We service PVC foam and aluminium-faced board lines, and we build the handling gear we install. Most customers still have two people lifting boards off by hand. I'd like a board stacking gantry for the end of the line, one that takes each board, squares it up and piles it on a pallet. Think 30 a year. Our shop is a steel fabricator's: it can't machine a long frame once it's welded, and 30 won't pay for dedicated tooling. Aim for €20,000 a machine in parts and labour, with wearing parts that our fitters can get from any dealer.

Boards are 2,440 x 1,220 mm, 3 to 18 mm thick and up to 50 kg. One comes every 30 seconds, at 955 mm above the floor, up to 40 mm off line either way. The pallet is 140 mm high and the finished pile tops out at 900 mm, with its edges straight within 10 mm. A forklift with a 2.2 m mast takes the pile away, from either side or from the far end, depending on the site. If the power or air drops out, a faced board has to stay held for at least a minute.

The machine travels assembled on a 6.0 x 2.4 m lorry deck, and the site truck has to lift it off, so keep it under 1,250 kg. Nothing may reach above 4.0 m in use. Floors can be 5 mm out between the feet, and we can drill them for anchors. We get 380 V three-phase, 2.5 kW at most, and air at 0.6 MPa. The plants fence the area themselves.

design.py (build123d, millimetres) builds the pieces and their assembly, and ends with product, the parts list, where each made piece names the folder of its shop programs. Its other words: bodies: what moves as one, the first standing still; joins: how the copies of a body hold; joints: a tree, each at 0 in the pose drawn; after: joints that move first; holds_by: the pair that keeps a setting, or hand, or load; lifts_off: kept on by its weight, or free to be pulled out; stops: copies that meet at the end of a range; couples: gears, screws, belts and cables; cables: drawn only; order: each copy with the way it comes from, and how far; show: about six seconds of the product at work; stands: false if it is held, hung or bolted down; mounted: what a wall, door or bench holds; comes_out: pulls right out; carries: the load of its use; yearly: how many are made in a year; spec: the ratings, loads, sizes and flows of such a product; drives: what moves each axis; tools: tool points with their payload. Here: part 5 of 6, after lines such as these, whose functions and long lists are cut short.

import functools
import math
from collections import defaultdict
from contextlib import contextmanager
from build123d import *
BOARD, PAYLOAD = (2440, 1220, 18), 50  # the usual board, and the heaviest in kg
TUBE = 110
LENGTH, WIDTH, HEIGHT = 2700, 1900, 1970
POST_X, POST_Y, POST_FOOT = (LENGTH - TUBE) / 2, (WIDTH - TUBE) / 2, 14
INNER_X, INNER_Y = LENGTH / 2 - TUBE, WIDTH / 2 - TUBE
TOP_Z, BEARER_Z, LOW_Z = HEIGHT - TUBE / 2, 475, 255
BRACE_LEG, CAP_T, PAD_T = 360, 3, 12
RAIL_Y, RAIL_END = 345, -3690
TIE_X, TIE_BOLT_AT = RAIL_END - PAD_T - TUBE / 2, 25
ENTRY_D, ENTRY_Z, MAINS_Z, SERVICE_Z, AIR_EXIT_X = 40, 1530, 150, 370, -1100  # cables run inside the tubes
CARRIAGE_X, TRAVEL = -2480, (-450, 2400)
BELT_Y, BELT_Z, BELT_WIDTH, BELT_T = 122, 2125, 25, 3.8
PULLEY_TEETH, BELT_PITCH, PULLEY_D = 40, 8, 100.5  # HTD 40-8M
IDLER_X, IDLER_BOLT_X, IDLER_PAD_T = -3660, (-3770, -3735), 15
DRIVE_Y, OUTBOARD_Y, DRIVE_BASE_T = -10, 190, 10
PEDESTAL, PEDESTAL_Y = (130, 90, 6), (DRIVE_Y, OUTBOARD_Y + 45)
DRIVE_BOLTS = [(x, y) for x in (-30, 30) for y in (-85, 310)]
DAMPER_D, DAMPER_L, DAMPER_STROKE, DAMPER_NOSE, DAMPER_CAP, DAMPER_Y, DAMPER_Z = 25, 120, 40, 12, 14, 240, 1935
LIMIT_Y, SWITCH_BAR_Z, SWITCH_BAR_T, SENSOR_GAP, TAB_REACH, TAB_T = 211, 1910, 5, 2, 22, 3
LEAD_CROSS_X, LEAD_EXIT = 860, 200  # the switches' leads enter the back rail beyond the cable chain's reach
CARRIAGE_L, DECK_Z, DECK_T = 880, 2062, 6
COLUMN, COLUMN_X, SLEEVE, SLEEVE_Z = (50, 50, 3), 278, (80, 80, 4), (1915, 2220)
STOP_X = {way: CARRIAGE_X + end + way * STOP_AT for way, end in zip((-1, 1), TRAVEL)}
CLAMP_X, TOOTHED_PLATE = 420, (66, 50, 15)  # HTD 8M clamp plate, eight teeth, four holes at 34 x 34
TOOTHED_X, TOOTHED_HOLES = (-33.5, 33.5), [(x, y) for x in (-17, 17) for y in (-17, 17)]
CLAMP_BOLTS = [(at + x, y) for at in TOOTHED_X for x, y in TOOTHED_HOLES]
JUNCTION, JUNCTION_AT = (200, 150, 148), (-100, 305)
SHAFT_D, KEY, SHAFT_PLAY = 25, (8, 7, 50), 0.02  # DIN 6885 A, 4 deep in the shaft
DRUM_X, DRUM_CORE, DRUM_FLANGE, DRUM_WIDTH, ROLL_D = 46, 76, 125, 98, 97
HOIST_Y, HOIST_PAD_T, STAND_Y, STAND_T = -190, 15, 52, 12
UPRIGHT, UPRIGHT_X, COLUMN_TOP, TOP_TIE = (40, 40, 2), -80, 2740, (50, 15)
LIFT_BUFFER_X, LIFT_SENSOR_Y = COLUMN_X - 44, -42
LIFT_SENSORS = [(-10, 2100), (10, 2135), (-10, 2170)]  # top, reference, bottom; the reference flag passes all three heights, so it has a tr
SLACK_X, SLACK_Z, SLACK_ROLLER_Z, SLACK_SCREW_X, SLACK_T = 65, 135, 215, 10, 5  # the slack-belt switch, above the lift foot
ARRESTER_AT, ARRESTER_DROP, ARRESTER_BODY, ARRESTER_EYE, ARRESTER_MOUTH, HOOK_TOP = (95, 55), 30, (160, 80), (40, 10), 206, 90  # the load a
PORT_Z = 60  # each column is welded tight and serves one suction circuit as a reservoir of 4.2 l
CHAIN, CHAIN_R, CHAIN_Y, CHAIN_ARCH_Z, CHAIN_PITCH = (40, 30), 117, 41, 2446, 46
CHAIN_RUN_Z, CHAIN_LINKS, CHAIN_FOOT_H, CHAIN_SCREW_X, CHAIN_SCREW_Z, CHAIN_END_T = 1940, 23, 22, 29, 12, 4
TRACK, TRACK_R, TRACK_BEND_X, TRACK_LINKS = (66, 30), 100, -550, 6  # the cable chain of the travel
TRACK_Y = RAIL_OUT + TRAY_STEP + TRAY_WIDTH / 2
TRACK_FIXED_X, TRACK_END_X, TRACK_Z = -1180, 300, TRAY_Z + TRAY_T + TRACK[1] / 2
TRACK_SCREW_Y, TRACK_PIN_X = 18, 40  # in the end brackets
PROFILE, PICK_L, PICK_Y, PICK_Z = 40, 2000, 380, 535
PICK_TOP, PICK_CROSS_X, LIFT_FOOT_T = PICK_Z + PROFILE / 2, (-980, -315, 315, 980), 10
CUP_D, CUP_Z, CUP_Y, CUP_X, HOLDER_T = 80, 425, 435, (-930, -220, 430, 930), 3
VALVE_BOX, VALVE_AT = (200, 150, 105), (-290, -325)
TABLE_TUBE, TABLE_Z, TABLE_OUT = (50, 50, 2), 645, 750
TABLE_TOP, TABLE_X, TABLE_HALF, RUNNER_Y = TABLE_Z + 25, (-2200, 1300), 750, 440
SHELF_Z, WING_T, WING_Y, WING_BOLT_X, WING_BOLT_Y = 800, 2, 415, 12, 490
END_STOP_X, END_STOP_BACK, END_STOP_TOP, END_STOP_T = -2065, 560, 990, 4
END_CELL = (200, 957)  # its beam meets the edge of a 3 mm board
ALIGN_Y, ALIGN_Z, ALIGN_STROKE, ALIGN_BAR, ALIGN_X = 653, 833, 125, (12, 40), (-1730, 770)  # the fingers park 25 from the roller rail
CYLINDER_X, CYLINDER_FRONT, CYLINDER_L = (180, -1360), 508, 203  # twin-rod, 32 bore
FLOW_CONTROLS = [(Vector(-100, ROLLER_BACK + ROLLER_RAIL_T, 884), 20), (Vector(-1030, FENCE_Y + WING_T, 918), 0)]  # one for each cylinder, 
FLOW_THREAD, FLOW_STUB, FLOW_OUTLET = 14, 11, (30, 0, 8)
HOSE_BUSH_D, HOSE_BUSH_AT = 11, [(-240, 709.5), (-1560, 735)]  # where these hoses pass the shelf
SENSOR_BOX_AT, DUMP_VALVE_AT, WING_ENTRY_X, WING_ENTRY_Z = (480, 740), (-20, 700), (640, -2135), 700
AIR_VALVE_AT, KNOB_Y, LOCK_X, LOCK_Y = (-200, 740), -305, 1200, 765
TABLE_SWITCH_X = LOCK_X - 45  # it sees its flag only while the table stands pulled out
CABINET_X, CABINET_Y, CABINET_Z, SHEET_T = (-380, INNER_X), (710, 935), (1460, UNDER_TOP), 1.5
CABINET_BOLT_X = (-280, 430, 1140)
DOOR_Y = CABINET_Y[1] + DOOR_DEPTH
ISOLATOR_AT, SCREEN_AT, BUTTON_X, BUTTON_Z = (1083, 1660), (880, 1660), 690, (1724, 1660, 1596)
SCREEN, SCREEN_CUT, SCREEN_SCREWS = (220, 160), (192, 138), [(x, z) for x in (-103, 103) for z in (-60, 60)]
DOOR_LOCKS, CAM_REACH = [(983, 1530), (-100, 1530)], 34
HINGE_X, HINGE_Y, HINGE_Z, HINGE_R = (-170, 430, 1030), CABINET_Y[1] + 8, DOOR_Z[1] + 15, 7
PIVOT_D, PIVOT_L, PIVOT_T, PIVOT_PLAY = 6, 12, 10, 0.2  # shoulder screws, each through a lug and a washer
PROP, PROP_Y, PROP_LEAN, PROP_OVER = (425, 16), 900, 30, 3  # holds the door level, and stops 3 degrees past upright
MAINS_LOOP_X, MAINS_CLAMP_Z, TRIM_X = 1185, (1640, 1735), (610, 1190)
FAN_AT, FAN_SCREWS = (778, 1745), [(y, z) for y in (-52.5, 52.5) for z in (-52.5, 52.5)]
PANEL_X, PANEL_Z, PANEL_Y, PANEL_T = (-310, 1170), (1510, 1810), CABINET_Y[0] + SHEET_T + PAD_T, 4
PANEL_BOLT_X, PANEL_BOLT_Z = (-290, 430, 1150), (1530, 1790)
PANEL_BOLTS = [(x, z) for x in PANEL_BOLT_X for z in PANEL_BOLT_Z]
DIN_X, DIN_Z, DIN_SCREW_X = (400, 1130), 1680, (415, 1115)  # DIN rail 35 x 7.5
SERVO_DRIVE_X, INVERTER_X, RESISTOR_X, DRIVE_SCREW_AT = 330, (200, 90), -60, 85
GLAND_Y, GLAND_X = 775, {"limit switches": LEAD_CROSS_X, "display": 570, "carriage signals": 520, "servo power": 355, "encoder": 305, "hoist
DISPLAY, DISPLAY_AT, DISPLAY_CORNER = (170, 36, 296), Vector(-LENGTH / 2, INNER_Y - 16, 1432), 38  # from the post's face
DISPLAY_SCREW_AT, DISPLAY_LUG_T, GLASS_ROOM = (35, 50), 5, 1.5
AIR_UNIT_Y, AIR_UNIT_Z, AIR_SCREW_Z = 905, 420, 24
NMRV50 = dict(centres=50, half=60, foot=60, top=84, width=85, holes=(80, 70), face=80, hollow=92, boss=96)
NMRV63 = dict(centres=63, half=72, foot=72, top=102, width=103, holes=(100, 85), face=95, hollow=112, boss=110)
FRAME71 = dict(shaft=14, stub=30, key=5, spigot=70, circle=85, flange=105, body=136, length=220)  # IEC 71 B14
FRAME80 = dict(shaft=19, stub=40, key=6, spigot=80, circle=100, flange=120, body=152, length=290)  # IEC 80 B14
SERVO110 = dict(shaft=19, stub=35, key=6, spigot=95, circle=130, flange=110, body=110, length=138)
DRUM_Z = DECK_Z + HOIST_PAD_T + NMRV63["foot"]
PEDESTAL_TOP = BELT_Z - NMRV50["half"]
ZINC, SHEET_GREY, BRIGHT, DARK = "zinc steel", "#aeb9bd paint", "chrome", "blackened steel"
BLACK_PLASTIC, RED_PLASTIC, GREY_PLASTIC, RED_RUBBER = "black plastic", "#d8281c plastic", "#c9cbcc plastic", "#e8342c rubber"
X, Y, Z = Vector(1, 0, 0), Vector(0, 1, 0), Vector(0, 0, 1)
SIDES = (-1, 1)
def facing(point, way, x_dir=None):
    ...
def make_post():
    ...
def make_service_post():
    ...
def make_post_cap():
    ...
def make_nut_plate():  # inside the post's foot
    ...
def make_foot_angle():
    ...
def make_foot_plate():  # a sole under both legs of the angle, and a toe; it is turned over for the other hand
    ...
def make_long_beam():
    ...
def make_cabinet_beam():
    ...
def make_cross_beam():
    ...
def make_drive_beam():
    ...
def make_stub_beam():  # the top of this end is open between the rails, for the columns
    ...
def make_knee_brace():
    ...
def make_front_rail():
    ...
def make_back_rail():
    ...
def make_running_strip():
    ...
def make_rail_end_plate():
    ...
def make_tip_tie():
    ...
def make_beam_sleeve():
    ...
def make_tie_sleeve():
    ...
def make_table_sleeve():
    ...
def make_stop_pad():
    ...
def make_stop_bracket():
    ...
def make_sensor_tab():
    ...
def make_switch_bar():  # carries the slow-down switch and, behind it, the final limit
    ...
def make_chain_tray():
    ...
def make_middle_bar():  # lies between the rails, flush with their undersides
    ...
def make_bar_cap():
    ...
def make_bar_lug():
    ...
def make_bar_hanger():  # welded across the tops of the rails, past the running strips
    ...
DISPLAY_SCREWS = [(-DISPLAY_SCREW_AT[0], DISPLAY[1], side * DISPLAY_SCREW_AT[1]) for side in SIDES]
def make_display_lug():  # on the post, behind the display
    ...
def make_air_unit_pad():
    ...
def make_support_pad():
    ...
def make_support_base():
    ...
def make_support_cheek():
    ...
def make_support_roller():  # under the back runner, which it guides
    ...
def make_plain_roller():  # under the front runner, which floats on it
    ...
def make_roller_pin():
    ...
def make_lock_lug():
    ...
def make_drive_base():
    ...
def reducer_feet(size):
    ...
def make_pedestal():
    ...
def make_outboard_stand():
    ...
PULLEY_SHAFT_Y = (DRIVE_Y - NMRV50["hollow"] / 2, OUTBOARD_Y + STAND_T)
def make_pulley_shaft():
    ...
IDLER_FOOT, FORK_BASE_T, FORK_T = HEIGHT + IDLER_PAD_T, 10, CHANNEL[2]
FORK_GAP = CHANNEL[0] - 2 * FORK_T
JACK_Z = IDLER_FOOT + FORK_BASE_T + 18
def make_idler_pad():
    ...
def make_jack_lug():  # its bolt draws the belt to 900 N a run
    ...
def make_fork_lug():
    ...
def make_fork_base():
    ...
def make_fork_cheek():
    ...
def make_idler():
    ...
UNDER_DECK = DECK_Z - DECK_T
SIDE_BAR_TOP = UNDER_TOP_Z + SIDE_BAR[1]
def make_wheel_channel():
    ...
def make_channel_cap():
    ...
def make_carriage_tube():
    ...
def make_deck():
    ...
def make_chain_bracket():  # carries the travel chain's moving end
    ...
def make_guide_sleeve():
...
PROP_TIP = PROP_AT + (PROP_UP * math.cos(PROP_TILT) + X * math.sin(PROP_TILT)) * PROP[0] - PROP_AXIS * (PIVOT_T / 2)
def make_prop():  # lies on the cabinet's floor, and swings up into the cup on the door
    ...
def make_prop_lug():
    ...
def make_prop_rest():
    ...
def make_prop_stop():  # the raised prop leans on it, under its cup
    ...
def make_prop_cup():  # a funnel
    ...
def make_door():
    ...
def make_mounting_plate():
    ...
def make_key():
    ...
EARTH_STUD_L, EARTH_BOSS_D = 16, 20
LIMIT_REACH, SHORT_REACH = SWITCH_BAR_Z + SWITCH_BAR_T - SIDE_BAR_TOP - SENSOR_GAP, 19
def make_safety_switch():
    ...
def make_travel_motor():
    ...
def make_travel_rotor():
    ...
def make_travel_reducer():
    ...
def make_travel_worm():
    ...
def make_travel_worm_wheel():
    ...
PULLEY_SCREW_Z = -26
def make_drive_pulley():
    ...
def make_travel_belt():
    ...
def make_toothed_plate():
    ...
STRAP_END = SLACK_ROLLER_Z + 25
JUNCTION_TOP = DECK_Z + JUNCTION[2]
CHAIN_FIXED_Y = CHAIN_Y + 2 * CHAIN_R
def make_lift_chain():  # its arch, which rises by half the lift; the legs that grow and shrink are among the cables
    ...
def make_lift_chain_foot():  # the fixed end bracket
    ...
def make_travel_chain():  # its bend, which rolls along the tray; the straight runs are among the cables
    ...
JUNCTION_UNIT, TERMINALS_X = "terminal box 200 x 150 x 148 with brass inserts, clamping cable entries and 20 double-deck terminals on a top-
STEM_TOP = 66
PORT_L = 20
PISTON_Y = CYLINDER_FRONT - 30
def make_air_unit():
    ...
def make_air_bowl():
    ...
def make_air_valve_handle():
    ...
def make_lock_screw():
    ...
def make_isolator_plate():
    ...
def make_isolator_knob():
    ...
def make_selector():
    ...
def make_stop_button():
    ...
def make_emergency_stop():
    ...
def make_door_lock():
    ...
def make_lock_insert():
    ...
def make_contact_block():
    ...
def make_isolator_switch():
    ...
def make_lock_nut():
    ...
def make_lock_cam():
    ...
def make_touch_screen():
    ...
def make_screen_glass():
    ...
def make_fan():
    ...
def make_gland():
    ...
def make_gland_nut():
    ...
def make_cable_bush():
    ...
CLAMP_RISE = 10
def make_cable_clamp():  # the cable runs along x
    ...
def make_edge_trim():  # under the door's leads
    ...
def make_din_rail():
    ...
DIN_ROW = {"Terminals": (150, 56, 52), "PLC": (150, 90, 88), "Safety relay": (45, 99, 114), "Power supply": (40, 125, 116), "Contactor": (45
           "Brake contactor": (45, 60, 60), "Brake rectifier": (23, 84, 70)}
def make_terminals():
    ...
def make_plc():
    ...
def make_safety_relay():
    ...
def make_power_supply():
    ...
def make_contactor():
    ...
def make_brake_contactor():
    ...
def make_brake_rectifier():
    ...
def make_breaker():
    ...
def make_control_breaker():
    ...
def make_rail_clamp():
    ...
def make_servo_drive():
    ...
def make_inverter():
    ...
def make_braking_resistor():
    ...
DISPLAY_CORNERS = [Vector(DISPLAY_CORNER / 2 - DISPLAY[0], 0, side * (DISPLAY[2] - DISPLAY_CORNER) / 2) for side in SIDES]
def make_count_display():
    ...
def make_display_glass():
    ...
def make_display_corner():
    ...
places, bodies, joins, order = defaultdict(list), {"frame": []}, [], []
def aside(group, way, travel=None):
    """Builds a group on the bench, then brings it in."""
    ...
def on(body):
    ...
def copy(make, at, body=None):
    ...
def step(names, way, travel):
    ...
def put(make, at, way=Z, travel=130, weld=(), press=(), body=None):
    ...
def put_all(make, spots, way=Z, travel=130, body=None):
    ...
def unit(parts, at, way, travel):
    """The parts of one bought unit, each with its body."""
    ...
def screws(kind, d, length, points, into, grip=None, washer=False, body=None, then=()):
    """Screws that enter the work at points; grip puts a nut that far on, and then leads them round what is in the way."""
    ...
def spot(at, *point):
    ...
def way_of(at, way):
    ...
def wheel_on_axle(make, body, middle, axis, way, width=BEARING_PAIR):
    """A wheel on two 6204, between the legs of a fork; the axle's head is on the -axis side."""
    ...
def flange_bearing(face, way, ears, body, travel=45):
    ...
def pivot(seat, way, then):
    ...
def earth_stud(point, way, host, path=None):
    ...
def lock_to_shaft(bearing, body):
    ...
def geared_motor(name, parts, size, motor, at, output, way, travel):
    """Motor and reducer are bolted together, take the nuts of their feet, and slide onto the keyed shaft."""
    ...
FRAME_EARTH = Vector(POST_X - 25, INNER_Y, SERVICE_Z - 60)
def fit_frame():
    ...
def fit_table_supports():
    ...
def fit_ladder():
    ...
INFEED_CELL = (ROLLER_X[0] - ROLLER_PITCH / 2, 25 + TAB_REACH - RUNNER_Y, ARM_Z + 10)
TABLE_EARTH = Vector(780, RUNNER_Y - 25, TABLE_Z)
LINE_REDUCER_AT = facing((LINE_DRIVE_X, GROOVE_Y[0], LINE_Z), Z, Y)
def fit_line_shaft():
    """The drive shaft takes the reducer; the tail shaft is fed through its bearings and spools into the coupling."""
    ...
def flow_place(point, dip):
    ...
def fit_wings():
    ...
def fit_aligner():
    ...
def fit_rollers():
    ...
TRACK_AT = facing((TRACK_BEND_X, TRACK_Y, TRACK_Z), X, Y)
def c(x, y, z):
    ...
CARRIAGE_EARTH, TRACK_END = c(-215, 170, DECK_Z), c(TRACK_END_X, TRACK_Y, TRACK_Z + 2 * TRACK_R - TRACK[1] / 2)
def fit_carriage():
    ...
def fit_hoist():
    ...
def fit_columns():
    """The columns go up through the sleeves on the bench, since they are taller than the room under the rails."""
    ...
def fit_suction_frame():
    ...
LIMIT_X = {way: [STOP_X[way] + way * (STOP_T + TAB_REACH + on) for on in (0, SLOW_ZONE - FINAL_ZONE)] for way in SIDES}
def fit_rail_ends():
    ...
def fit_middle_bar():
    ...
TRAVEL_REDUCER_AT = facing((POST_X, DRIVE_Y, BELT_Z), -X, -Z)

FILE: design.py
def fit_travel_drive():
    at = lambda y: facing((POST_X, y, BELT_Z), Y, -X)
    with aside("travel drive", Z, 50):
        base = put(make_drive_base, (POST_X, 0, HEIGHT))
        pedestals = [put(make_pedestal, (POST_X, y, PEDESTAL_TOP), weld=base) for y in PEDESTAL_Y]
        put(make_outboard_stand, (POST_X, OUTBOARD_Y, BELT_Z), weld=pedestals[1])
        bearing = flange_bearing((POST_X, OUTBOARD_Y, BELT_Z), -Y, X, "pulley")
        with on("pulley"):
            with aside("pulley shaft", -Y, 50):
                put(make_pulley_shaft, at(PULLEY_SHAFT_Y[0]))
                put(make_key, at(BELT_Y - 8), -X, 20)
                put(make_drive_pulley, at(BELT_Y), Y, 120)
                screws("Set screw", 8, 12, [spot(at(BELT_Y), SHAFT_D / 2 - 4 + KEY[1] + 12, 0, PULLEY_SCREW_Z)], X)
                put(make_key, at(DRIVE_Y), -X, 20)
        lock_to_shaft(bearing, "pulley")
        geared_motor("travel", (make_travel_reducer, make_travel_worm, make_travel_worm_wheel, make_travel_motor, make_travel_rotor), NMRV50, SERVO110, TRAVEL_REDUCER_AT, "pulley", -Y, 130)
        screws("Bolt", 8, 25, [(POST_X + u, DRIVE_Y + v, PEDESTAL_TOP - PEDESTAL[2]) for u, v in reducer_feet(NMRV50)], Z)
    screws("Bolt", 10, 130, [(POST_X + x, y, HEIGHT + DRIVE_BASE_T) for x, y in DRIVE_BOLTS], -Z, DRIVE_BASE_T + TUBE)
    with aside("idler fork", Z, 60):
        base = put(make_fork_base, (IDLER_X, BELT_Y, IDLER_FOOT))
        for side in SIDES:
            put(make_fork_cheek, (IDLER_X, BELT_Y + side * (FORK_GAP + FORK_T) / 2, BELT_Z), weld=base)
        put(make_fork_lug, (IDLER_X - 136, BELT_Y, JACK_Z), weld=base)
        wheel_on_axle(make_idler, "idler", (IDLER_X, BELT_Y, BELT_Z), Y, Z)
    screws("Bolt", 10, 25, [(x, BELT_Y, IDLER_FOOT + FORK_BASE_T) for x in IDLER_BOLT_X], -Z, washer=True)
    screws("Bolt", 10, 40, [(TIE_X - 62, BELT_Y, JACK_Z)], X)
    for x in TOOTHED_X:
        put(make_toothed_plate, c(CLAMP_X + x, BELT_Y, SEAT_Z), Z, 20, body="carriage")
    put(make_travel_belt, (0, BELT_Y, BELT_Z), None)
    with on("carriage"):
        put(make_belt_clamp, c(CLAMP_X, BELT_Y, BELT_UNDER + BELT_T), Z, 20)
        screws("Cap screw", 8, 35, [c(CLAMP_X + x, BELT_Y + y, BELT_UNDER + BELT_T + 6) for x, y in CLAMP_BOLTS], -Z)


DIN_ORDER = (make_rail_clamp, make_breaker, make_control_breaker, make_contactor, make_contactor, make_brake_contactor, make_brake_rectifier,
             make_power_supply, make_safety_relay, make_plc, make_terminals, make_rail_clamp)
din_middles = {}


def fit_mounting_plate():
    put(make_mounting_plate, (0, PANEL_Y, 0))
    put(make_din_rail, (0, PANEL_FRONT, DIN_Z), Y, 20)
    screws("Button screw", 4, 8, [(x, PANEL_FRONT + 1, DIN_Z) for x in DIN_SCREW_X], -Y)
    x = DIN_X[1] - 28
    for make in DIN_ORDER:
        width = DIN_ROW.get(make.piece, [10])[0]
        x -= width
        din_middles[put(make, (x, PANEL_FRONT, DIN_Z), -X, x + width - DIN_X[0] + 5)] = x + width / 2
        if make is make_rail_clamp:
            screws("Set screw", 4, 6, [(x + 5, PANEL_FRONT + 7.5 + 6, DIN_Z + 15)], -Y)
    for make, xs in ((make_servo_drive, [SERVO_DRIVE_X]), (make_inverter, INVERTER_X), (make_braking_resistor, [RESISTOR_X])):
        put_all(make, [(x, PANEL_FRONT, DIN_Z) for x in xs], Y, 20)
    screws("Cap screw", 4, 8, [(x, PANEL_FRONT + 3, z) for x, z in DRIVE_SCREWS], -Y)


DOOR_EARTH, CABINET_EARTH = Vector(1160, DOOR_BACK, 1700), Vector(CABINET_IN[1], 845, 1485)


def fit_door():
    door = put(make_door, (0, DOOR_Y, 0))
    at = lambda x, z, y=DOOR_Y: facing((x, y, z), Y, -X)
    for x in HINGE_X:
        put(make_door_lug, (x + PIVOT_PLAY, HINGE_Y, HINGE_Z), Z, 20, weld=door)
    put(make_prop_cup, facing((PROP_TIP.X, DOOR_BACK, HINGE_Z + HINGE_Y - PROP_TIP.Y), -Y), -Y, 30, weld=door)
    earth_stud(DOOR_EARTH, -Y, door)
    put(make_cable_clamp, facing((MAINS_LOOP_X, DOOR_BACK, MAINS_CLAMP_Z[1]), -Y, Z), -Y, 30, weld=door)
    unit([(make_touch_screen, None), (make_screen_glass, None)], (SCREEN_AT[0], DOOR_Y, SCREEN_AT[1]), Y, 40)
    screws("Cap screw", 4, 8, [(SCREEN_AT[0] + x, DOOR_BACK, SCREEN_AT[1] + z) for x, z in SCREEN_SCREWS], Y)
    unit([(make_isolator_plate, None), (make_isolator_knob, None)], at(*ISOLATOR_AT), Y, 20)
    put(make_isolator_switch, at(*ISOLATOR_AT, DOOR_BACK), -Y, 15)
    for make, z in zip((make_selector, make_stop_button, make_emergency_stop), BUTTON_Z):
        put(make, at(BUTTON_X, z), Y, 20)
    put_all(make_contact_block, [at(BUTTON_X, z, DOOR_BACK) for z in BUTTON_Z], -Y, 15)
    for k, (x, z) in enumerate(DOOR_LOCKS, 1):
        unit([(make_door_lock, None), (make_lock_insert, f"lock {k}")], at(x, z), Y, 25)
        put(make_lock_nut, facing((x, DOOR_BACK, z), -Y), -Y, 25)
        put(make_lock_cam, at(x, z, CABINET_FRONT), -Y, 10, body=f"lock {k}")
        screws("Bolt", 6, 10, [(x, CABINET_FRONT - 3, z)], Y, body=f"lock {k}")


def fit_cabinet():
    with aside("cabinet", [-Z * 40, -X * 40, Y * 400]):
        shell = put(make_cabinet_shell, (0, 0, 0))
        for x in CABINET_BOLT_X:
            put(make_roof_bar, (x, 0, CABINET_CEILING - ROOF_BAR[0] / 2), Y, 230, weld=shell)
        ends = [put(make, (x - a * SHEET_T / 2, 0, 0), a * X, 20, weld=shell) for make, a, x in zip((make_cabinet_end, make_entry_end), SIDES, CABINET_X)]
        for x in PANEL_BOLT_X:
            put(make_panel_strip, (x, PANEL_Y - PAD_T / 2, 0), Y, 30, weld=shell)
        put(make_prop_lug, PROP_AT, Y, 60, weld=shell)
        put(make_prop_stop, PROP_AT + X * PROP_STOP_X, Y, 60, weld=shell)
        put(make_cable_clamp, facing((MAINS_LOOP_X, CABINET_Y[0] + SHEET_T, MAINS_CLAMP_Z[0]), Y, Z), Y, 30, weld=shell)
        put(make_prop_rest, (PROP_AT.X - PROP[0] + 70, PROP_Y - 4, CABINET_FLOOR), Y, 60, weld=shell)
        earth_stud(CABINET_EARTH, -X, ends[1])
        front = put(make_cabinet_front, (0, CABINET_FRONT, 0), Y, 20, weld=[shell, *ends])
        for x in HINGE_X:
            put(make_hinge_lug, (x, HINGE_Y, HINGE_Z), Y, 20, weld=front)
        put(make_prop, facing(PROP_AT - PROP_AXIS * PIVOT_PLAY, -PROP_AXIS, -X), [-PROP_AXIS * 20, Z * 100, Y * 300], body="prop")
        pivot(PROP_AT, -PROP_AXIS, [Z * 100, Y * 300])
        for a, x in zip(SIDES, CABINET_X):
            put(make_fan, Pos(x, *FAN_AT) * Rot(0, 0, 90 - 90 * a), a * X, 20)
            screws("Cap screw", 4, 10, [(x - a * SHEET_T, FAN_AT[0] + y, FAN_AT[1] + z) for y, z in FAN_SCREWS], a * X, then=[-a * X * 50, Y * 300])
        put_all(make_gland, [(x, GLAND_Y, CABINET_Z[1]) for x in GLAND_X.values()], Z, 15)
        put_all(make_gland_nut, [facing((x, GLAND_Y, CABINET_CEILING), -Z) for x in GLAND_X.values()], [-Z * 60, Y * 300])
        with aside("mounting plate", Y, 230):
            fit_mounting_plate()
        screws("Bolt", 6, 12, [(x, PANEL_FRONT, z) for x, z in PANEL_BOLTS], -Y)
        joins.append([put(make_edge_trim, (0, CABINET_FRONT + SHEET_T / 2, OPENING_TOP), [-Z * 12, Y * 30]), front, "clamp"])
    screws("Bolt", 10, 130, [(x, POST_Y, HEIGHT) for x in CABINET_BOLT_X], -Z, washer=True)
    put(make_cable_bush, facing((CABINET_IN[1], POST_Y, ENTRY_Z), -X), [-X * 70, Y * 200], press=ends[1])
    with on("door"), aside("door", [Z * 7.5, Y * 100]):
        fit_door()
    for x in HINGE_X:
        pivot(Vector(x, HINGE_Y, HINGE_Z), X, [Y * 100])
    step([copy(make_count_display, DISPLAY_AT), copy(make_display_glass, DISPLAY_AT), *[copy(make_display_corner, DISPLAY_AT + at) for at in DISPLAY_CORNERS]], -Y, 60)
    screws("Cap screw", 5, 16, [DISPLAY_AT + Vector(at) + Y * DISPLAY_LUG_T for at in DISPLAY_SCREWS], -Y)
    unit([(make_air_unit, None), (make_air_bowl, None), (make_air_valve_handle, None)], (LENGTH / 2 + 10, AIR_UNIT_Y, AIR_UNIT_Z), X, 30)
    screws("Cap screw", 5, 12, [(LENGTH / 2 + 13, AIR_UNIT_Y + side * 30, AIR_UNIT_Z + AIR_SCREW_Z) for side in SIDES], -X)


fit_frame()
fit_table_supports()
with on("table"), aside("table", Z, 200):
    fit_ladder()
    fit_line_shaft()
    fit_wings()
    fit_aligner()
    fit_rollers()
put(make_lock_screw, facing((LOCK_X, TABLE_HALF, TABLE_Z), Y), Y, 34, body="table lock")
put(make_safety_switch, facing((TABLE_SWITCH_X, LOCK_Y + PAD_T, TABLE_Z), Y), Y, 25)
with on("carriage"), aside("carriage", -X, 1700):
    fit_carriage()
    fit_hoist()
    with on("lift"):
        fit_columns()
    put(make_lift_chain_foot, c(UPRIGHT_X, CHAIN_FIXED_Y, JUNCTION_TOP))
    screws("Cap screw", 5, 12, [c(UPRIGHT_X + side * CHAIN_SCREW_X, CHAIN_FIXED_Y, JUNCTION_TOP + CHAIN_END_T) for side in SIDES], -Z)
    put(make_lift_chain, c(UPRIGHT_X, CHAIN_Y, CHAIN_ARCH_Z), Z, 300, body="lift chain")
with on("lift"):
    fit_suction_frame()
put(make_travel_chain, TRACK_AT, Z, 300, body="travel chain")
fit_rail_ends()
fit_middle_bar()
fit_travel_drive()
fit_cabinet()


def hinge(name, parent, at, axis):
    return {"name": name, "type": "hinge", "on": parent, "moves": name, "at": list(at), "axis": list(axis)}


def rotor_hinge(name, parent, at, size):
    return hinge(name, parent, spot(at, -size["face"] - 40, 0, size["centres"]), way_of(at, X))


def worm_drive(name, output, ratio):
    return {"follows": f"{name} rotor", "drive": output, "ratio": ratio, "between": [f"{name.title()} worm-1", f"{name.title()} worm wheel-1"], "unit": True}


def copies(piece):
    return [f"{piece}-{k + 1}" for k in range(len(places[piece]))]


PULLEY_R = PULLEY_TEETH * BELT_PITCH / (2 * math.pi)
WORK, UNLOCKED, DOOR_OPEN = {"table": TABLE_OUT}, 4 * 360, 138  # four turns draw the lock screw's point out of the table
PICK_X = END_STOP_X + TABLE_OUT + BOARD[0] / 2 - CARRIAGE_X

# ---------------------------------------------------------------- cables and hoses
POWER, SIGNAL, HOSE, BLACK_HOSE, EARTH = "black rubber", "#a9abad rubber", "#2a3fb0 rubber", "#1c1c1e rubber", "#7fa52a rubber"


def via(body, *corners, r=None):
    return [(body, Vector(corner), r) for corner in corners]


def cable(d, finish, *legs):
    """A cable along straight runs, with each corner rounded to r, or to three diameters."""
    route = [corner for leg in legs for corner in leg]
    ways = [(b[1] - a[1]).normalized() for a, b in zip(route, route[1:])]
    through = [(*route[0][:2], ways[0])]
    for (body, corner, r), before, after in zip(route[1:], ways, ways[1:]):
        back = (r or 3 * d) * math.tan(math.radians(before.get_angle(after)) / 2)
        through += [(body, corner - before * back, before), (body, corner + after * back, after)]
    through.append((*route[-1][:2], ways[-1]))
    apart = [point for k, point in enumerate(through) if k == 0 or (point[1] - through[k - 1][1]).length > 0.5]
    return {"d": d, "finish": finish, "through": [[body, [round(v, 1) for v in point], [round(v, 3) for v in way]] for body, point, way in apart]}


def on_carriage(*corners):
    return [c(*corner) for corner in corners]


def lifting_belt():
    """The belt's free run, as strands side by side."""
    d, x = 8, DRUM_X - ROLL_D / 2
    return [cable(d, RED_RUBBER, via("drum" if y == 0 else "carriage", c(x, y, DRUM_Z - 8)), via("lift", c(0, y, COLUMN_FOOT + STRAP_END))) for y in range(-40, 41, d)]


def arrester_rope():
    """The load arrester's rope, which it pays out and winds in with the lift."""
    return [cable(5, ZINC, via("carriage", c(*ARRESTER_AT, UNDER_DECK - ARRESTER_DROP - ARRESTER_MOUTH)), via("lift", c(*ARRESTER_AT, COLUMN_FOOT + HOOK_TOP)))]


def terminal(device, side=1):
    """The row of terminals on top of a device in the cabinet, or under it."""
    x = {**din_middles, "Servo drive-1": SERVO_DRIVE_X, "Inverter-1": INVERTER_X[0], "Inverter-2": INVERTER_X[1], "Braking resistor-1": RESISTOR_X}[device]
    height = DIN_ROW.get(device.rsplit("-", 1)[0], (0, 2 * DRIVE_SCREW_AT - 20))[1]
    return Vector(x, PANEL_FRONT + (47 if x < DIN_X[0] and x != RESISTOR_X else 22), DIN_Z + side * height / 2)


def level(point, z):
    return Vector(point.X, point.Y, z)


LOOM_Z, MAIN_EARTH = 1795, CABINET_EARTH + Vector(-12, 0, 3)

def cabinet_wiring():
    def link(a, b, side, d=4):
        a, b, lane = terminal(a, side) - X * 3, terminal(b, side) + X * 3, DIN_Z + side * 108
        return cable(d, POWER, via("frame", a, level(a, lane), level(b, lane), b))

    def to_door(start, x, y, *ends, finish=SIGNAL):
        """Up to the hinge, through a loop that pays out as the door rises, and down the door."""
        loop = (x, 862, LOOM_Z), (x, 862, LOOM_Z - 60), (x, 892, LOOM_Z - 60), (x, 892, LOOM_Z)
        return cable(4, finish, via("frame", start, level(start, LOOM_Z), *loop), via("door", (x, y, LOOM_Z), *ends))

    def to_fan(x):
        start = terminal("Terminals-1")
        return cable(3, POWER, via("frame", start, level(start, 1830), (start.X, FAN_AT[0], 1830), (x - math.copysign(40, x), FAN_AT[0], 1830), (x - math.copysign(40, x), *FAN_AT), (x, *FAN_AT)))

    breaker, earth, strip = terminal("Breaker-1"), MAIN_EARTH, terminal("Terminals-1", -1) + X * 30
    (x, z), y = ISOLATOR_AT, DOOR_Y - 45
    above = ("Breaker-1", "Control breaker-1"), ("Contactor-1", "Contactor-2"), ("PLC-1", "Terminals-1")
    above += tuple(("Power supply-1", load) for load in ("Safety relay-1", "PLC-1", "Terminals-1"))
    above += tuple(("Safety relay-1", load) for load in ("Contactor-1", "Contactor-2", "Brake contactor-1", "PLC-1", "Terminals-1"))
    below = ("Breaker-1", "Contactor-1"), ("Control breaker-1", "Power supply-1"), ("Inverter-1", "Braking resistor-1")
    below += ("Contactor-2", "Brake contactor-1"), ("Brake contactor-1", "Brake rectifier-1"), ("Inverter-1", "Brake contactor-1")
    below += tuple((source, drive) for source in ("Contactor-2", "Safety relay-1", "PLC-1") for drive in ("Servo drive-1", "Inverter-1", "Inverter-2"))
    buttons = zip(("PLC-1", "PLC-1", "Safety relay-1"), (BUTTON_X - 35, BUTTON_X - 41, BUTTON_X - 47), BUTTON_Z)
    return [
        cable(8, POWER, via("door", (x - 13, y, z - 30), (x - 13, y, z - 65), (x - 63, y, z - 65), (x - 63, y, LOOM_Z)),
              via("frame", (x - 63, 855, LOOM_Z), (x - 63, 855, 1690), (x - 13, 855, 1690), (x - 13, 855, LOOM_Z), level(breaker, LOOM_Z), breaker)),
        *[link(a, b, 1) for a, b in above],
        *[link(a, b, -1) for a, b in below],
        link("Brake contactor-1", "Inverter-1", 1),  # the brake's pair, to where the hoist cable's sheath begins
        to_door(terminal("PLC-1"), SCREEN_AT[0], 925, (SCREEN_AT[0], 925, SCREEN_AT[1] + (SCREEN_CUT[1] - 1) / 2)),
        *[to_door(terminal(device), lane, 925, (lane, 925, height), (BUTTON_X - 15, 925, height)) for device, lane, height in buttons],
        *[to_fan(x + 2 * a) for a, x in zip(SIDES, CABINET_X)],
        to_door(earth, x + 52, 925, (x + 52, 925, z), (x + 26, 925, z), finish=EARTH),
        to_door(earth, DOOR_EARTH.X, DOOR_BACK - 12, DOOR_EARTH + Vector(0, -12, 3), finish=EARTH),
        cable(4, EARTH, via("frame", earth, level(earth, 1560), level(strip, 1560), strip)),
    ]


def servo_cable(d, gland, plug, z, y):
    x, out = GLAND_X[gland], LENGTH / 2 + 50
    return cable(d, POWER, via("frame", (x, GLAND_Y, terminal("Servo drive-1").Z), (x, GLAND_Y, z), (x + 100, INNER_Y - 8, z), (INNER_X - 100, INNER_Y - 8, z), (INNER_X - 40, 780, HEIGHT + 6),
                               (POST_X + y, 700, HEIGHT + 6), (POST_X + y, 470, HEIGHT + 6), (out, 330, HEIGHT + 6), (out, 60 + y, HEIGHT + 6), (out, DRIVE_Y, plug.Z - 130), (out, DRIVE_Y, plug.Z), plug))


def along_beam(device, gland, z, shift=0):
    """Up through a gland, to the back beam's inner face and along it toward the pile."""
    x, start = GLAND_X[gland] + shift, terminal(device)
    rise = [(x, GLAND_Y, start.Z)] if start.Y > GLAND_Y - 10 else [start, level(start, start.Z + 30), (x, GLAND_Y, start.Z + 80)]
    return via("frame", *rise, (x, GLAND_Y, z), (x - 70, INNER_Y - 8, z))


def through_track(y, z, end=TERMINALS_X[1]):
    """Round the stub beam, down into the tray, through the travel chain and into the junction box."""
    top, face, entry = TRACK_Z + 2 * TRACK_R, 12 - INNER_X, DECK_Z + 40
    return [
        *via("frame", (face, INNER_Y - 8, z), (face, TRACK_Y + y, z), (face, TRACK_Y + y, TRACK_Z)),
        *via("travel chain", *[(TRACK_BEND_X + TRACK_R, TRACK_Y + y, height) for height in (TRACK_Z, top)], r=TRACK_R),
        *via("carriage", *on_carriage((TRACK_END_X - 70, TRACK_Y + y, top), (170, TRACK_Y + y, entry), (70, JUNCTION_AT[1] + 20 + y, entry), (JUNCTION_AT[0] + end, JUNCTION_AT[1] + 20 + y, entry))),
    ]


def down_lift_chain(dx, dy=0):
    """Over the arch and down the upright."""
    x, top = UPRIGHT_X + dx, CHAIN_ARCH_Z + CHAIN_R + dy
    return [
        *via("lift chain", c(x, CHAIN_FIXED_Y + dy, top), c(x, CHAIN_Y - dy, top), r=CHAIN_R + dy),
        *via("lift", c(x, CHAIN_Y - dy, CHAIN_RUN_Z)),
    ]


def to_ejector(dx, inset, height):
    x, z = UPRIGHT_X + dx, PICK_TOP + height
    face, y = VALVE_AT[0] + EJECTOR_AT[1][0] + 45 - inset, VALVE_AT[1] + EJECTOR_AT[1][1]
    return down_lift_chain(dx) + via("lift", *on_carriage((x, CHAIN_Y, z), (dx - 130, CHAIN_Y, z), (dx - 130, y, z), (face, y, z)))


def chain_runs():
    """The straight runs of both cable chains, which grow and shrink between bend and end bracket, as sleeves."""
    d, top, pin, bracket = TRACK[1] - 1, TRACK_Z + 2 * TRACK_R, TRACK_BEND_X - CHAIN_PITCH - TRACK[1] / 2, TRACK_PIN_X + TRACK[1] / 2
    runs = [run for y in (TRACK_Y - 15, TRACK_Y + 15) for run in (
        cable(d, BLACK_PLASTIC, via("frame", (TRACK_FIXED_X + bracket, y, TRACK_Z)), via("travel chain", (pin - CHAIN_PITCH * (TRACK_LINKS - 1), y, TRACK_Z))),
        cable(d, BLACK_PLASTIC, via("travel chain", (pin, y, top)), via("carriage", c(TRACK_END_X + bracket, y, top))))]
    knee = CHAIN_ARCH_Z - CHAIN[1] / 2
    return runs + [
        cable(d, BLACK_PLASTIC, via("carriage", c(UPRIGHT_X, CHAIN_FIXED_Y, JUNCTION_TOP + CHAIN_FOOT_H)), via("lift chain", c(UPRIGHT_X, CHAIN_FIXED_Y, knee))),
        cable(d, BLACK_PLASTIC, via("lift chain", c(UPRIGHT_X, CHAIN_Y, knee - CHAIN_PITCH)), via("lift", c(UPRIGHT_X, CHAIN_Y, CHAIN_RUN_Z + CHAIN[1] / 2))),
    ]


def mains_lead():
    """Clamped to the back wall and to the door, with a loop of 700 between; the door at its stop takes 480."""
    x, wall, door, top, (at_x, at_z) = MAINS_LOOP_X, CABINET_Y[0] + SHEET_T + CLAMP_RISE, DOOR_BACK - CLAMP_RISE, LOOM_Z - 5, ISOLATOR_AT
    supply = (INNER_X - 140, POST_Y, 6), (INNER_X - 65, POST_Y, 6), (INNER_X - 65, POST_Y, MAINS_Z), (POST_X, POST_Y, MAINS_Z), (POST_X, POST_Y + 8, ENTRY_Z), (x, POST_Y + 8, ENTRY_Z), (x, wall, ENTRY_Z)
    loop = (x, wall, top), (x, wall + 72, top), (x, wall + 72, 1590), (x, door - 72, 1590)
    return cable(12, SIGNAL, via("frame", *supply, *loop), via("door", (x, door - 72, top), (x, door, top), (x, door, at_z + 15), (at_x + 26, door, at_z + 15)))


def frame_cables():
    earth, interlock = MAIN_EARTH, Vector(TABLE_SWITCH_X, LOCK_Y + PAD_T + 50 - SHORT_REACH, TABLE_Z)
    strip, stud, switch = terminal("Terminals-1", -1), FRAME_EARTH - Y * 12 + Z * 3, Vector(LENGTH / 2 + 20, AIR_UNIT_Y - 22, AIR_UNIT_Z - 16)
    outlet = Vector(LENGTH / 2 + 42, AIR_UNIT_Y - 36, AIR_UNIT_Z)
    runs = [
        mains_lead(),
        cable(4, EARTH, via("frame", earth, level(earth, ENTRY_Z - 12), (earth.X - 32, earth.Y, ENTRY_Z - 12), (earth.X - 32, POST_Y + 3, ENTRY_Z - 12), (POST_X - 8, POST_Y + 3, ENTRY_Z - 12),
                            (POST_X - 8, POST_Y + 3, SERVICE_Z - 13), (POST_X - 4, stud.Y - 12, SERVICE_Z - 13), level(stud, SERVICE_Z - 35), stud)),
        # the pressure switch
        cable(4, POWER, via("frame", strip, level(strip, ENTRY_Z + 13), (strip.X + 150, POST_Y + 3, ENTRY_Z + 13), (POST_X + 6, POST_Y + 3, ENTRY_Z + 13), (POST_X + 6, POST_Y + 3, SERVICE_Z + 10),
                            (POST_X + 6, 810, SERVICE_Z + 10), (switch.X, 810, switch.Z), switch)),
        # the table's switch
        cable(4, POWER, via("frame", strip - X * 12, level(strip - X * 12, ENTRY_Z - 13), (strip.X + 150, POST_Y - 4, ENTRY_Z - 13), (POST_X + 12, POST_Y - 4, ENTRY_Z - 13), (POST_X + 12, POST_Y - 4, SERVICE_Z + 3),
                            (POST_X + 12, 824, SERVICE_Z + 3), (interlock.X, 824, SERVICE_Z + 3), (interlock.X, 824, TABLE_Z), interlock)),
        servo_cable(10, "servo power", spot(TRAVEL_REDUCER_AT, -NMRV50["face"] - 80, 0, NMRV50["centres"] - 72), 1945, 8),
        servo_cable(7, "encoder", spot(TRAVEL_REDUCER_AT, -NMRV50["face"] - 116, 0, NMRV50["centres"] - 64), 1958, -8),
        cable(10, POWER, along_beam("Inverter-1", "hoist power", 1945), through_track(-12, 1945)),
        cable(9, POWER, along_beam("Terminals-1", "carriage signals", 1932), through_track(0, 1932)),
        cable(6, SIGNAL, along_beam("Inverter-1", "hoist encoder", 1958), through_track(20, 1958)),
        # air: a loop from the regulator, up the post and along the back beam
        cable(8, HOSE, via("frame", outlet, outlet - Y * 45, outlet + Vector(0, -45, -60), (outlet.X + 25, AIR_UNIT_Y - 10, 200), (outlet.X - 10, 770, 200), (POST_X + 8, 770, SERVICE_Z - 8),
                           (POST_X + 8, POST_Y + 20, SERVICE_Z - 8), (POST_X + 8, POST_Y + 20, TOP_Z), (INNER_X - 20, POST_Y, TOP_Z), (INNER_X - 60, POST_Y - 20, TOP_Z), (AIR_EXIT_X, POST_Y - 20, TOP_Z),
                           (AIR_EXIT_X, INNER_Y - 30, TOP_Z), (AIR_EXIT_X - 60, INNER_Y - 8, TOP_Z)), through_track(11, TOP_Z, 70),
              via("carriage", c(JUNCTION_AT[0] + 60, JUNCTION_AT[1] + 15, DECK_Z + 85), c(UPRIGHT_X - 6, CHAIN_FIXED_Y, DECK_Z + 100)), to_ejector(-6, 0, 42)),
    ]
    for way in SIDES:  # the travel's switches; their leads cross the tray beyond the chain's reach, and run inside the back rail
        for side, at in zip(SIDES, LIMIT_X[way]):
            x, out, z, tail = LEAD_CROSS_X + 2.5 * way, STOP_X[way] + way * LEAD_EXIT, DAMPER_Z + 9 - 2.5 * side, SIDE_BAR_TOP + SENSOR_GAP + 50
            start, y, lane = terminal("Terminals-1") + X * (30 + 6 * way + 3 * side), GLAND_Y + 2.5 * side, RAIL_Y + 10 * way
            runs.append(cable(4, POWER, via("frame", start, level(start, 1812), (x, y, 1812), (x, y, z), (x, lane, z), (out, lane, z), (out, LIMIT_Y, z), (at, LIMIT_Y, z), (at, LIMIT_Y, tail))))
    face, y, z, socket = 5 - INNER_X, INNER_Y - 8, 1903, DISPLAY_AT + Vector(-15, DISPLAY[1] / 2, -DISPLAY[2] / 2)
    under = socket.Z - 25
    to_display = (face, y, z), (face, y, under), (socket.X, y, under), level(socket, under), socket
    return runs + [cable(6, SIGNAL, along_beam("Terminals-1", "display", z), via("frame", *to_display))]


def carriage_cables():
    side, z = JUNCTION_AT[1] - JUNCTION[1] / 2, DECK_Z + 85
    box = Vector(DRUM_X - NMRV63["face"] - 100, HOIST_Y, DRUM_Z + NMRV63["centres"] + 95)
    runs = [
        cable(10, POWER, via("carriage", *on_carriage((-160, side + 53, z - 30), (-160, side + 53, z), (-160, -70, z), (-160, -70, box.Z), (-160, HOIST_Y + 46, box.Z)))),
        # the brake's lead
        cable(7, POWER, via("carriage", *on_carriage((box.X, HOIST_Y - 46, box.Z), (box.X, HOIST_Y - 95, box.Z), (box.X, HOIST_Y - 95, DECK_Z + 25), (-300, HOIST_Y - 100, DECK_Z + 25),
                                                 (-300, HOIST_Y - 105, box.Z - 95), (-300, HOIST_Y - 76, box.Z - 95)))),
    ]
    runs.append(cable(4, EARTH, via("carriage", *on_carriage((-170, side + 53, z - 30), (-170, side + 53, z), (-170, CARRIAGE_EARTH.Y, z)), level(CARRIAGE_EARTH, z), CARRIAGE_EARTH + Z * EARTH_STUD_L)))
    for k, (track, level_z) in enumerate(LIFT_SENSORS):
        x, tail = -128 - 7 * k, LIFT_SENSOR_Y - 36
        runs.append(cable(4, POWER, via("carriage", *on_carriage((UPRIGHT_X + track, tail, level_z), (UPRIGHT_X + track, tail - 16, level_z), (x, tail - 16, level_z), (x, 0, level_z), (x, 150, z), (x, side + 60, z), (x, side + 60, z - 30)))))
    axis, under = DRUM_Z + NMRV63["centres"], COLUMN_FOOT + SLACK_Z - 30
    return runs + [
        # the hoist's encoder
        cable(6, SIGNAL, via("carriage", *on_carriage((-240, HOIST_Y + FRAME80["body"] / 2, axis), (-240, -92, axis), (-150, -92, axis), (-150, -50, z), (-150, side + 53, z), (-150, side + 53, z - 30)))),
        cable(7, POWER, via("carriage", c(UPRIGHT_X + 6, CHAIN_FIXED_Y, DECK_Z + 55)), to_ejector(6, 3, 62)),
        # the slack-belt switch
        cable(4, POWER, via("carriage", c(UPRIGHT_X, CHAIN_FIXED_Y - 7, DECK_Z + 55)), down_lift_chain(0, -7),
              via("lift", *on_carriage((UPRIGHT_X, CHAIN_Y + 7, under - 10), (UPRIGHT_X + 25, 62, under - 35), (SLACK_X, 62, under - 35), (SLACK_X, 14, under - 35), (SLACK_X, 14, under)))),
    ]


def suction_hoses():
    runs, under, face = [], PICK_Z - PROFILE / 2 - 4.5, VALVE_AT[0] + EJECTOR_AT[0][0] + 45
    for b in SIDES:
        for k, x in enumerate(CUP_X):
            y = VALVE_AT[1] + EJECTOR_AT[k in (1, 2)][1]
            top, drop, lane = HOLDER_Z + STEM_TOP, x + 52 * (-1) ** k, b * (PICK_Y + 4 - 8 * k)
            gather, port = face + 30 + 9 * (k + 2 + 2 * b), (y + 3 + 5 * b, PICK_TOP + 14 + 10 * (k // 2))
            runs.append(cable(8, HOSE, via("lift", *on_carriage((x, b * CUP_Y, top), (x, b * CUP_Y, top + 26), (drop, b * CUP_Y, top + 26), (drop, b * CUP_Y, under - 50), (drop, lane, under - 50), (drop, lane, under),
                                                            (gather, lane, under), (gather, port[0], under), (gather, *port), (face, *port)))))
    for a, (_, y) in zip(SIDES, EJECTOR_AT[::-1]):  # to the columns
        y, turn, lane, z, port = VALVE_AT[1] + y, -420 - 5 * a, -125 - 5 * a, PICK_TOP + 25, COLUMN_FOOT + PORT_Z
        runs.append(cable(6, HOSE, via("lift", *on_carriage((face - 90, y, z), (turn, y, z), (turn, lane, port + 20), (a * COLUMN_X, lane, port + 20), (a * COLUMN_X, -85, port), (a * COLUMN_X, -COLUMN[1] / 2 - PORT_L, port)))))
    front, back = (VALVE_AT[1] + y for _, y in EJECTOR_AT)
    switch = VALVE_AT[0] + EJECTOR_AT[0][0] + 27
    return runs + [
        cable(6, HOSE, via("lift", c(switch, front + 12, PICK_TOP + 35), c(switch, back - 12, PICK_TOP + 35))),
        cable(4, POWER, via("lift", c(switch, front + 11, PICK_TOP + 62), c(switch, back - 11, PICK_TOP + 62))),
        cable(4, POWER, via("lift", *on_carriage((*PROBE_AT, COLUMN_FOOT + 25), (*PROBE_AT, COLUMN_FOOT + 52), (PROBE_AT[0], front, COLUMN_FOOT + 52), (switch + 15, front, COLUMN_FOOT + 52)))),
    ]


def table_cables():
    def down_the_post(device, k):
        """Out of the cabinet, down the post, and along under the cross beam."""
        start, y, x = terminal(device, -1), POST_Y - 7, POST_X - 9
        return via("frame", start, level(start, ENTRY_Z + 7 * k), (start.X + 150, y, ENTRY_Z + 7 * k), (x - 10, y, ENTRY_Z + 7 * k), (x, y, SERVICE_Z + 7 * k), (x, 780, SERVICE_Z + 7 * k), (INNER_X - 40, 690, 285 + 10 * k), (INNER_X - 40, 500, 400 + 6 * k))

    def loop(k):
        """Between the bearers, where it sags as the table is pulled out."""
        y = 204 + 12 * k
        return via("frame", (INNER_X - 40, y, 405), (900, y, 440)) + via("table", (330, y, 460), (330, y, motor.Z if k < 0 else hole_z - 8))

    (box_x, box_z), (valve_x, valve_z), (dump_x, dump_z) = SENSOR_BOX_AT, AIR_VALVE_AT, DUMP_VALVE_AT
    (hole_x, tail_x), hole_z, web = WING_ENTRY_X, WING_ENTRY_Z, WING_Y + WING_T
    motor = spot(LINE_REDUCER_AT, -NMRV50["face"] - 73, FRAME71["body"] / 2 + 42, NMRV50["centres"])
    outlet = Vector(LENGTH / 2 + 42, AIR_UNIT_Y - 36, AIR_UNIT_Z)
    runs = [
        cable(9, SIGNAL, down_the_post("Inverter-2", -1), loop(-1), via("table", motor)),
        cable(4, EARTH, via("table", motor + Y * 25, Vector(TABLE_EARTH.X, motor.Y + 25, motor.Z), (TABLE_EARTH.X, motor.Y + 25, TABLE_Z), TABLE_EARTH - Y * EARTH_STUD_L)),
        cable(7, SIGNAL, down_the_post("Terminals-1", 1), loop(1), via("table", (hole_x - 6, 216, hole_z - 8), (hole_x - 6, web + 40, hole_z - 8), (box_x + 80, web + 13, box_z - 18), (box_x + 48, web + 13, box_z - 18))),
        cable(8, HOSE, via("frame", outlet, outlet - Y * 50, (POST_X, 720, 408), (POST_X, 420, 408)), loop(0),
              via("table", (hole_x + 6, 204, hole_z - 8), (hole_x + 6, 540, hole_z - 8), (dump_x + 15, 540, dump_z - 8), (dump_x + 15, web + 24, dump_z - 8))),
        cable(8, HOSE, via("table", (dump_x - 15, web + 24, dump_z - 8), (dump_x - 15, 500, dump_z - 8), (valve_x, 500, valve_z - 9), (valve_x, web + 24, valve_z - 9))),
        cable(4, POWER, via("table", (dump_x + 80, web + 12, dump_z + 20), (box_x - 48, web + 12, dump_z + 20))),
        cable(4, POWER, via("table", (valve_x + 80, web + 12, valve_z + 20), (box_x - 48, web + 12, valve_z + 20))),
        cable(4, POWER, via("table", Vector(INFEED_CELL) - Z * 47, (*INFEED_CELL[:2], 780), (hole_x, INFEED_CELL[1], 780), (hole_x, 150, hole_z + 8), (hole_x, web + 18, hole_z + 8),
                            (box_x + 90, web + 13, box_z), (box_x + 48, web + 13, box_z))),
        cable(4, POWER, via("table", (END_STOP_X - END_STOP_T - 47, *END_CELL), (tail_x, *END_CELL), (tail_x, END_CELL[0], hole_z), (tail_x, web + 14, hole_z), (tail_x + 80, web + 8, 783),
                            (box_x - 30, web + 8, 783), (box_x - 30, web + 8, box_z + 27))),
    ]
    rear, front = CYLINDER_FRONT - CYLINDER_L + 18, CYLINDER_FRONT - 18
    for x, (over_x, over_y), (control, dip), (up_x, up_y) in zip(CYLINDER_X, HOSE_HOLES, FLOW_CONTROLS, HOSE_BUSH_AT):
        side, y, low, high = math.copysign(1, x - valve_x), over_y - 8, valve_z - 7, valve_z + 7
        port = valve_x + 20 * side
        runs.append(cable(6, HOSE, via("table", (port, web + 24, low), (port, y, low), (over_x, y, low), (over_x, y, ALIGN_Z), (over_x - 45, rear, ALIGN_Z), (x + 48, rear, ALIGN_Z))))
        # the rod side, by way of its flow control
        mouth, lane, under = spot(flow_place(control, dip), *FLOW_OUTLET), 600 + 30 * side, SHELF_Z - 32
        knee = up_x, up_y, mouth.Z - (mouth.X - up_x) * math.tan(math.radians(dip))
        runs.append(cable(8, BLACK_HOSE, via("table", (port, web + 24, high), (port, 520, high), (port, lane, under), (up_x, lane, under), (up_x, up_y, under), knee, mouth)))
        runs.append(cable(8, BLACK_HOSE, via("table", control - Y * FLOW_STUB, (control.X, front, control.Z), (control.X, front, ALIGN_Z), (x - 48 * side, front, ALIGN_Z))))
        socket = box_x + 15 * math.copysign(1, x)
        for y in (PISTON_Y - 10, PISTON_Y - 10 - ALIGN_STROKE):  # the reed switches
            runs.append(cable(3, POWER, via("table", (x + 44, y, ALIGN_Z + 23), (over_x + 11, y, ALIGN_Z + 23), (over_x + 11, over_y, ALIGN_Z - 8), (over_x + 11, over_y, 783), (socket, web + 20, 783), (socket, web + 20, box_z + 27))))
    return runs


cables = lifting_belt() + arrester_rope() + chain_runs() + frame_cables() + carriage_cables() + suction_hoses() + table_cables() + cabinet_wiring()

if __name__ == "__main__":
    assembly = Compound(children=[
        *[at * make_post() for at in places["Post"]],  # Post
        *[at * make_service_post() for at in places["Service post"]],  # Service post
        *[at * make_post_cap() for at in places["Post cap"]],  # Post cap
        *[at * make_nut_plate() for at in places["Nut plate"]],  # Nut plate
        *[at * make_foot_angle() for at in places["Foot angle"]],  # Foot angle
        *[at * make_foot_plate() for at in places["Foot plate"]],  # Foot plate
        *[at * make_long_beam() for at in places["Long beam"]],  # Long beam
        *[at * make_cabinet_beam() for at in places["Cabinet beam"]],  # Cabinet beam
        *[at * make_cross_beam() for at in places["Cross beam"]],  # Cross beam
        *[at * make_drive_beam() for at in places["Drive beam"]],  # Drive beam
        *[at * make_stub_beam() for at in places["Stub beam"]],  # Stub beam
        *[at * make_knee_brace() for at in places["Knee brace"]],  # Knee brace
        *[at * make_front_rail() for at in places["Front rail"]],  # Front rail
        *[at * make_back_rail() for at in places["Back rail"]],  # Back rail
        *[at * make_running_strip() for at in places["Running strip"]],  # Running strip
        *[at * make_rail_end_plate() for at in places["Rail end plate"]],  # Rail end plate
        *[at * make_tip_tie() for at in places["Tip tie"]],  # Tip tie
        *[at * make_beam_sleeve() for at in places["Beam sleeve"]],  # Beam sleeve
        *[at * make_tie_sleeve() for at in places["Tie sleeve"]],  # Tie sleeve
        *[at * make_table_sleeve() for at in places["Table sleeve"]],  # Table sleeve
        *[at * make_stop_pad() for at in places["Stop pad"]],  # Stop pad
        *[at * make_stop_bracket() for at in places["Stop bracket"]],  # Stop bracket
        *[at * make_sensor_tab() for at in places["Sensor tab"]],  # Sensor tab
        *[at * make_switch_bar() for at in places["Switch bar"]],  # Switch bar
        *[at * make_chain_tray() for at in places["Chain tray"]],  # Chain tray
        *[at * make_middle_bar() for at in places["Middle bar"]],  # Middle bar
        *[at * make_bar_cap() for at in places["Bar cap"]],  # Bar cap
        *[at * make_bar_lug() for at in places["Bar lug"]],  # Bar lug
        *[at * make_bar_hanger() for at in places["Bar hanger"]],  # Bar hanger
        *[at * make_display_lug() for at in places["Display lug"]],  # Display lug
        *[at * make_air_unit_pad() for at in places["Air unit pad"]],  # Air unit pad
        *[at * make_support_pad() for at in places["Support pad"]],  # Support pad
        *[at * make_support_base() for at in places["Support base"]],  # Support base
        *[at * make_support_cheek() for at in places["Support cheek"]],  # Support cheek
        *[at * make_support_roller() for at in places["Support roller"]],  # Support roller
        *[at * make_plain_roller() for at in places["Plain roller"]],  # Plain roller
        *[at * make_roller_pin() for at in places["Roller pin"]],  # Roller pin
        *[at * make_lock_lug() for at in places["Lock lug"]],  # Lock lug
        *[at * make_drive_base() for at in places["Drive base"]],  # Drive base
        *[at * make_pedestal() for at in places["Pedestal"]],  # Pedestal
        *[at * make_outboard_stand() for at in places["Outboard stand"]],  # Outboard stand
        *[at * make_pulley_shaft() for at in places["Pulley shaft"]],  # Pulley shaft
        *[at * make_idler_pad() for at in places["Idler pad"]],  # Idler pad
        *[at * make_jack_lug() for at in places["Jack lug"]],  # Jack lug
        *[at * make_fork_lug() for at in places["Fork lug"]],  # Fork lug
        *[at * make_fork_base() for at in places["Fork base"]],  # Fork base
        *[at * make_fork_cheek() for at in places["Fork cheek"]],  # Fork cheek
        *[at * make_idler() for at in places["Idler"]],  # Idler
        *[at * make_wheel_channel() for at in places["Wheel channel"]],  # Wheel channel
        *[at * make_channel_cap() for at in places["Channel cap"]],  # Channel cap
        *[at * make_carriage_tube() for at in places["Carriage tube"]],  # Carriage tube
        *[at * make_deck() for at in places["Deck"]],  # Deck
        *[at * make_chain_bracket() for at in places["Chain bracket"]],  # Chain bracket
        *[at * make_guide_sleeve() for at in places["Guide sleeve"]],  # Guide sleeve
        *[at * make_guide_cheek() for at in places["Guide cheek"]],  # Guide cheek
        *[at * make_guide_roller() for at in places["Guide roller"]],  # Guide roller
        *[at * make_guide_bush() for at in places["Guide bush"]],  # Guide bush
        *[at * make_hanger() for at in places["Hanger"]],  # Hanger
        *[at * make_arrester_lug() for at in places["Arrester lug"]],  # Arrester lug
        *[at * make_side_bar() for at in places["Side bar"]],  # Side bar
        *[at * make_zone_flag() for at in places["Zone flag"]],  # Zone flag
        *[at * make_under_tube() for at in places["Under tube"]],  # Under tube
        *[at * make_follower_plate() for at in places["Follower plate"]],  # Follower plate
        *[at * make_wheel() for at in places["Wheel"]],  # Wheel
        *[at * make_guide_wheel() for at in places["Guide wheel"]],  # Guide wheel
        *[at * make_axle() for at in places["Axle"]],  # Axle
        *[at * make_axle_spacer() for at in places["Axle spacer"]],  # Axle spacer
        *[at * make_bearing_spacer() for at in places["Bearing spacer"]],  # Bearing spacer
        *[at * make_belt_post() for at in places["Belt post"]],  # Belt post
        *[at * make_belt_seat() for at in places["Belt seat"]],  # Belt seat
        *[at * make_belt_clamp() for at in places["Belt clamp"]],  # Belt clamp
        *[at * make_hoist_pad() for at in places["Hoist pad"]],  # Hoist pad
        *[at * make_drum_stand() for at in places["Drum stand"]],  # Drum stand
        *[at * make_drum_shaft() for at in places["Drum shaft"]],  # Drum shaft
        *[at * make_drum() for at in places["Drum"]],  # Drum
        *[at * make_drum_clamp() for at in places["Drum clamp"]],  # Drum clamp
        *[at * make_switch_plate() for at in places["Switch plate"]],  # Switch plate
        *[at * make_column() for at in places["Column"]],  # Column
        *[at * make_chain_upright() for at in places["Chain upright"]],  # Chain upright
        *[at * make_column_plug() for at in places["Column plug"]],  # Column plug
        *[at * make_upright_plug() for at in places["Upright plug"]],  # Upright plug
        *[at * make_top_tie() for at in places["Top tie"]],  # Top tie
        *[at * make_buffer_lug() for at in places["Buffer lug"]],  # Buffer lug
        *[at * make_switch_flag() for at in places["Switch flag"]],  # Switch flag
        *[at * make_chain_pad() for at in places["Chain pad"]],  # Chain pad
        *[at * make_lift_foot() for at in places["Lift foot"]],  # Lift foot
        *[at * make_belt_anchor() for at in places["Belt anchor"]],  # Belt anchor
        *[at * make_anchor_clamp() for at in places["Anchor clamp"]],  # Anchor clamp
        *[at * make_slack_bracket() for at in places["Slack bracket"]],  # Slack bracket
        *[at * make_long_profile() for at in places["Long profile"]],  # Long profile
        *[at * make_cross_profile() for at in places["Cross profile"]],  # Cross profile
        *[at * make_screw_plate() for at in places["Screw plate"]],  # Screw plate
        *[at * make_corner_angle() for at in places["Corner angle"]],  # Corner angle
        *[at * make_cup_holder() for at in places["Cup holder"]],  # Cup holder
        *[at * make_valve_plate() for at in places["Valve plate"]],  # Valve plate
        *[at * make_valve_cover() for at in places["Valve cover"]],  # Valve cover
        *[at * make_table_side() for at in places["Table side"]],  # Table side
        *[at * make_table_flag() for at in places["Table flag"]],  # Table flag
        *[at * make_table_cross() for at in places["Table cross"]],  # Table cross
        *[at * make_table_end() for at in places["Table end"]],  # Table end
        *[at * make_table_stringer() for at in places["Table stringer"]],  # Table stringer
        *[at * make_runner() for at in places["Runner"]],  # Runner
        *[at * make_runner_stop() for at in places["Runner stop"]],  # Runner stop
        *[at * make_table_post() for at in places["Table post"]],  # Table post
        *[at * make_tail_edge_tube() for at in places["Tail edge tube"]],  # Tail edge tube
        *[at * make_head_edge_tube() for at in places["Head edge tube"]],  # Head edge tube
        *[at * make_infeed_post() for at in places["Infeed post"]],  # Infeed post
        *[at * make_inner_arm() for at in places["Inner arm"]],  # Inner arm
        *[at * make_outer_arm() for at in places["Outer arm"]],  # Outer arm
        *[at * make_nose_tube() for at in places["Nose tube"]],  # Nose tube
        *[at * make_nose_cap() for at in places["Nose cap"]],  # Nose cap
        *[at * make_tube_cap() for at in places["Tube cap"]],  # Tube cap
        *[at * make_wing_lug() for at in places["Wing lug"]],  # Wing lug
        *[at * make_motor_plate() for at in places["Motor plate"]],  # Motor plate
        *[at * make_stand_pad() for at in places["Stand pad"]],  # Stand pad
        *[at * make_line_stand() for at in places["Line stand"]],  # Line stand
        *[at * make_line_shaft() for at in places["Line shaft"]],  # Line shaft
        *[at * make_tail_shaft() for at in places["Tail shaft"]],  # Tail shaft
        *[at * make_nose_guard() for at in places["Nose guard"]],  # Nose guard
        *[at * make_middle_guard() for at in places["Middle guard"]],  # Middle guard
        *[at * make_tail_guard() for at in places["Tail guard"]],  # Tail guard
        *[at * make_spool() for at in places["Spool"]],  # Spool
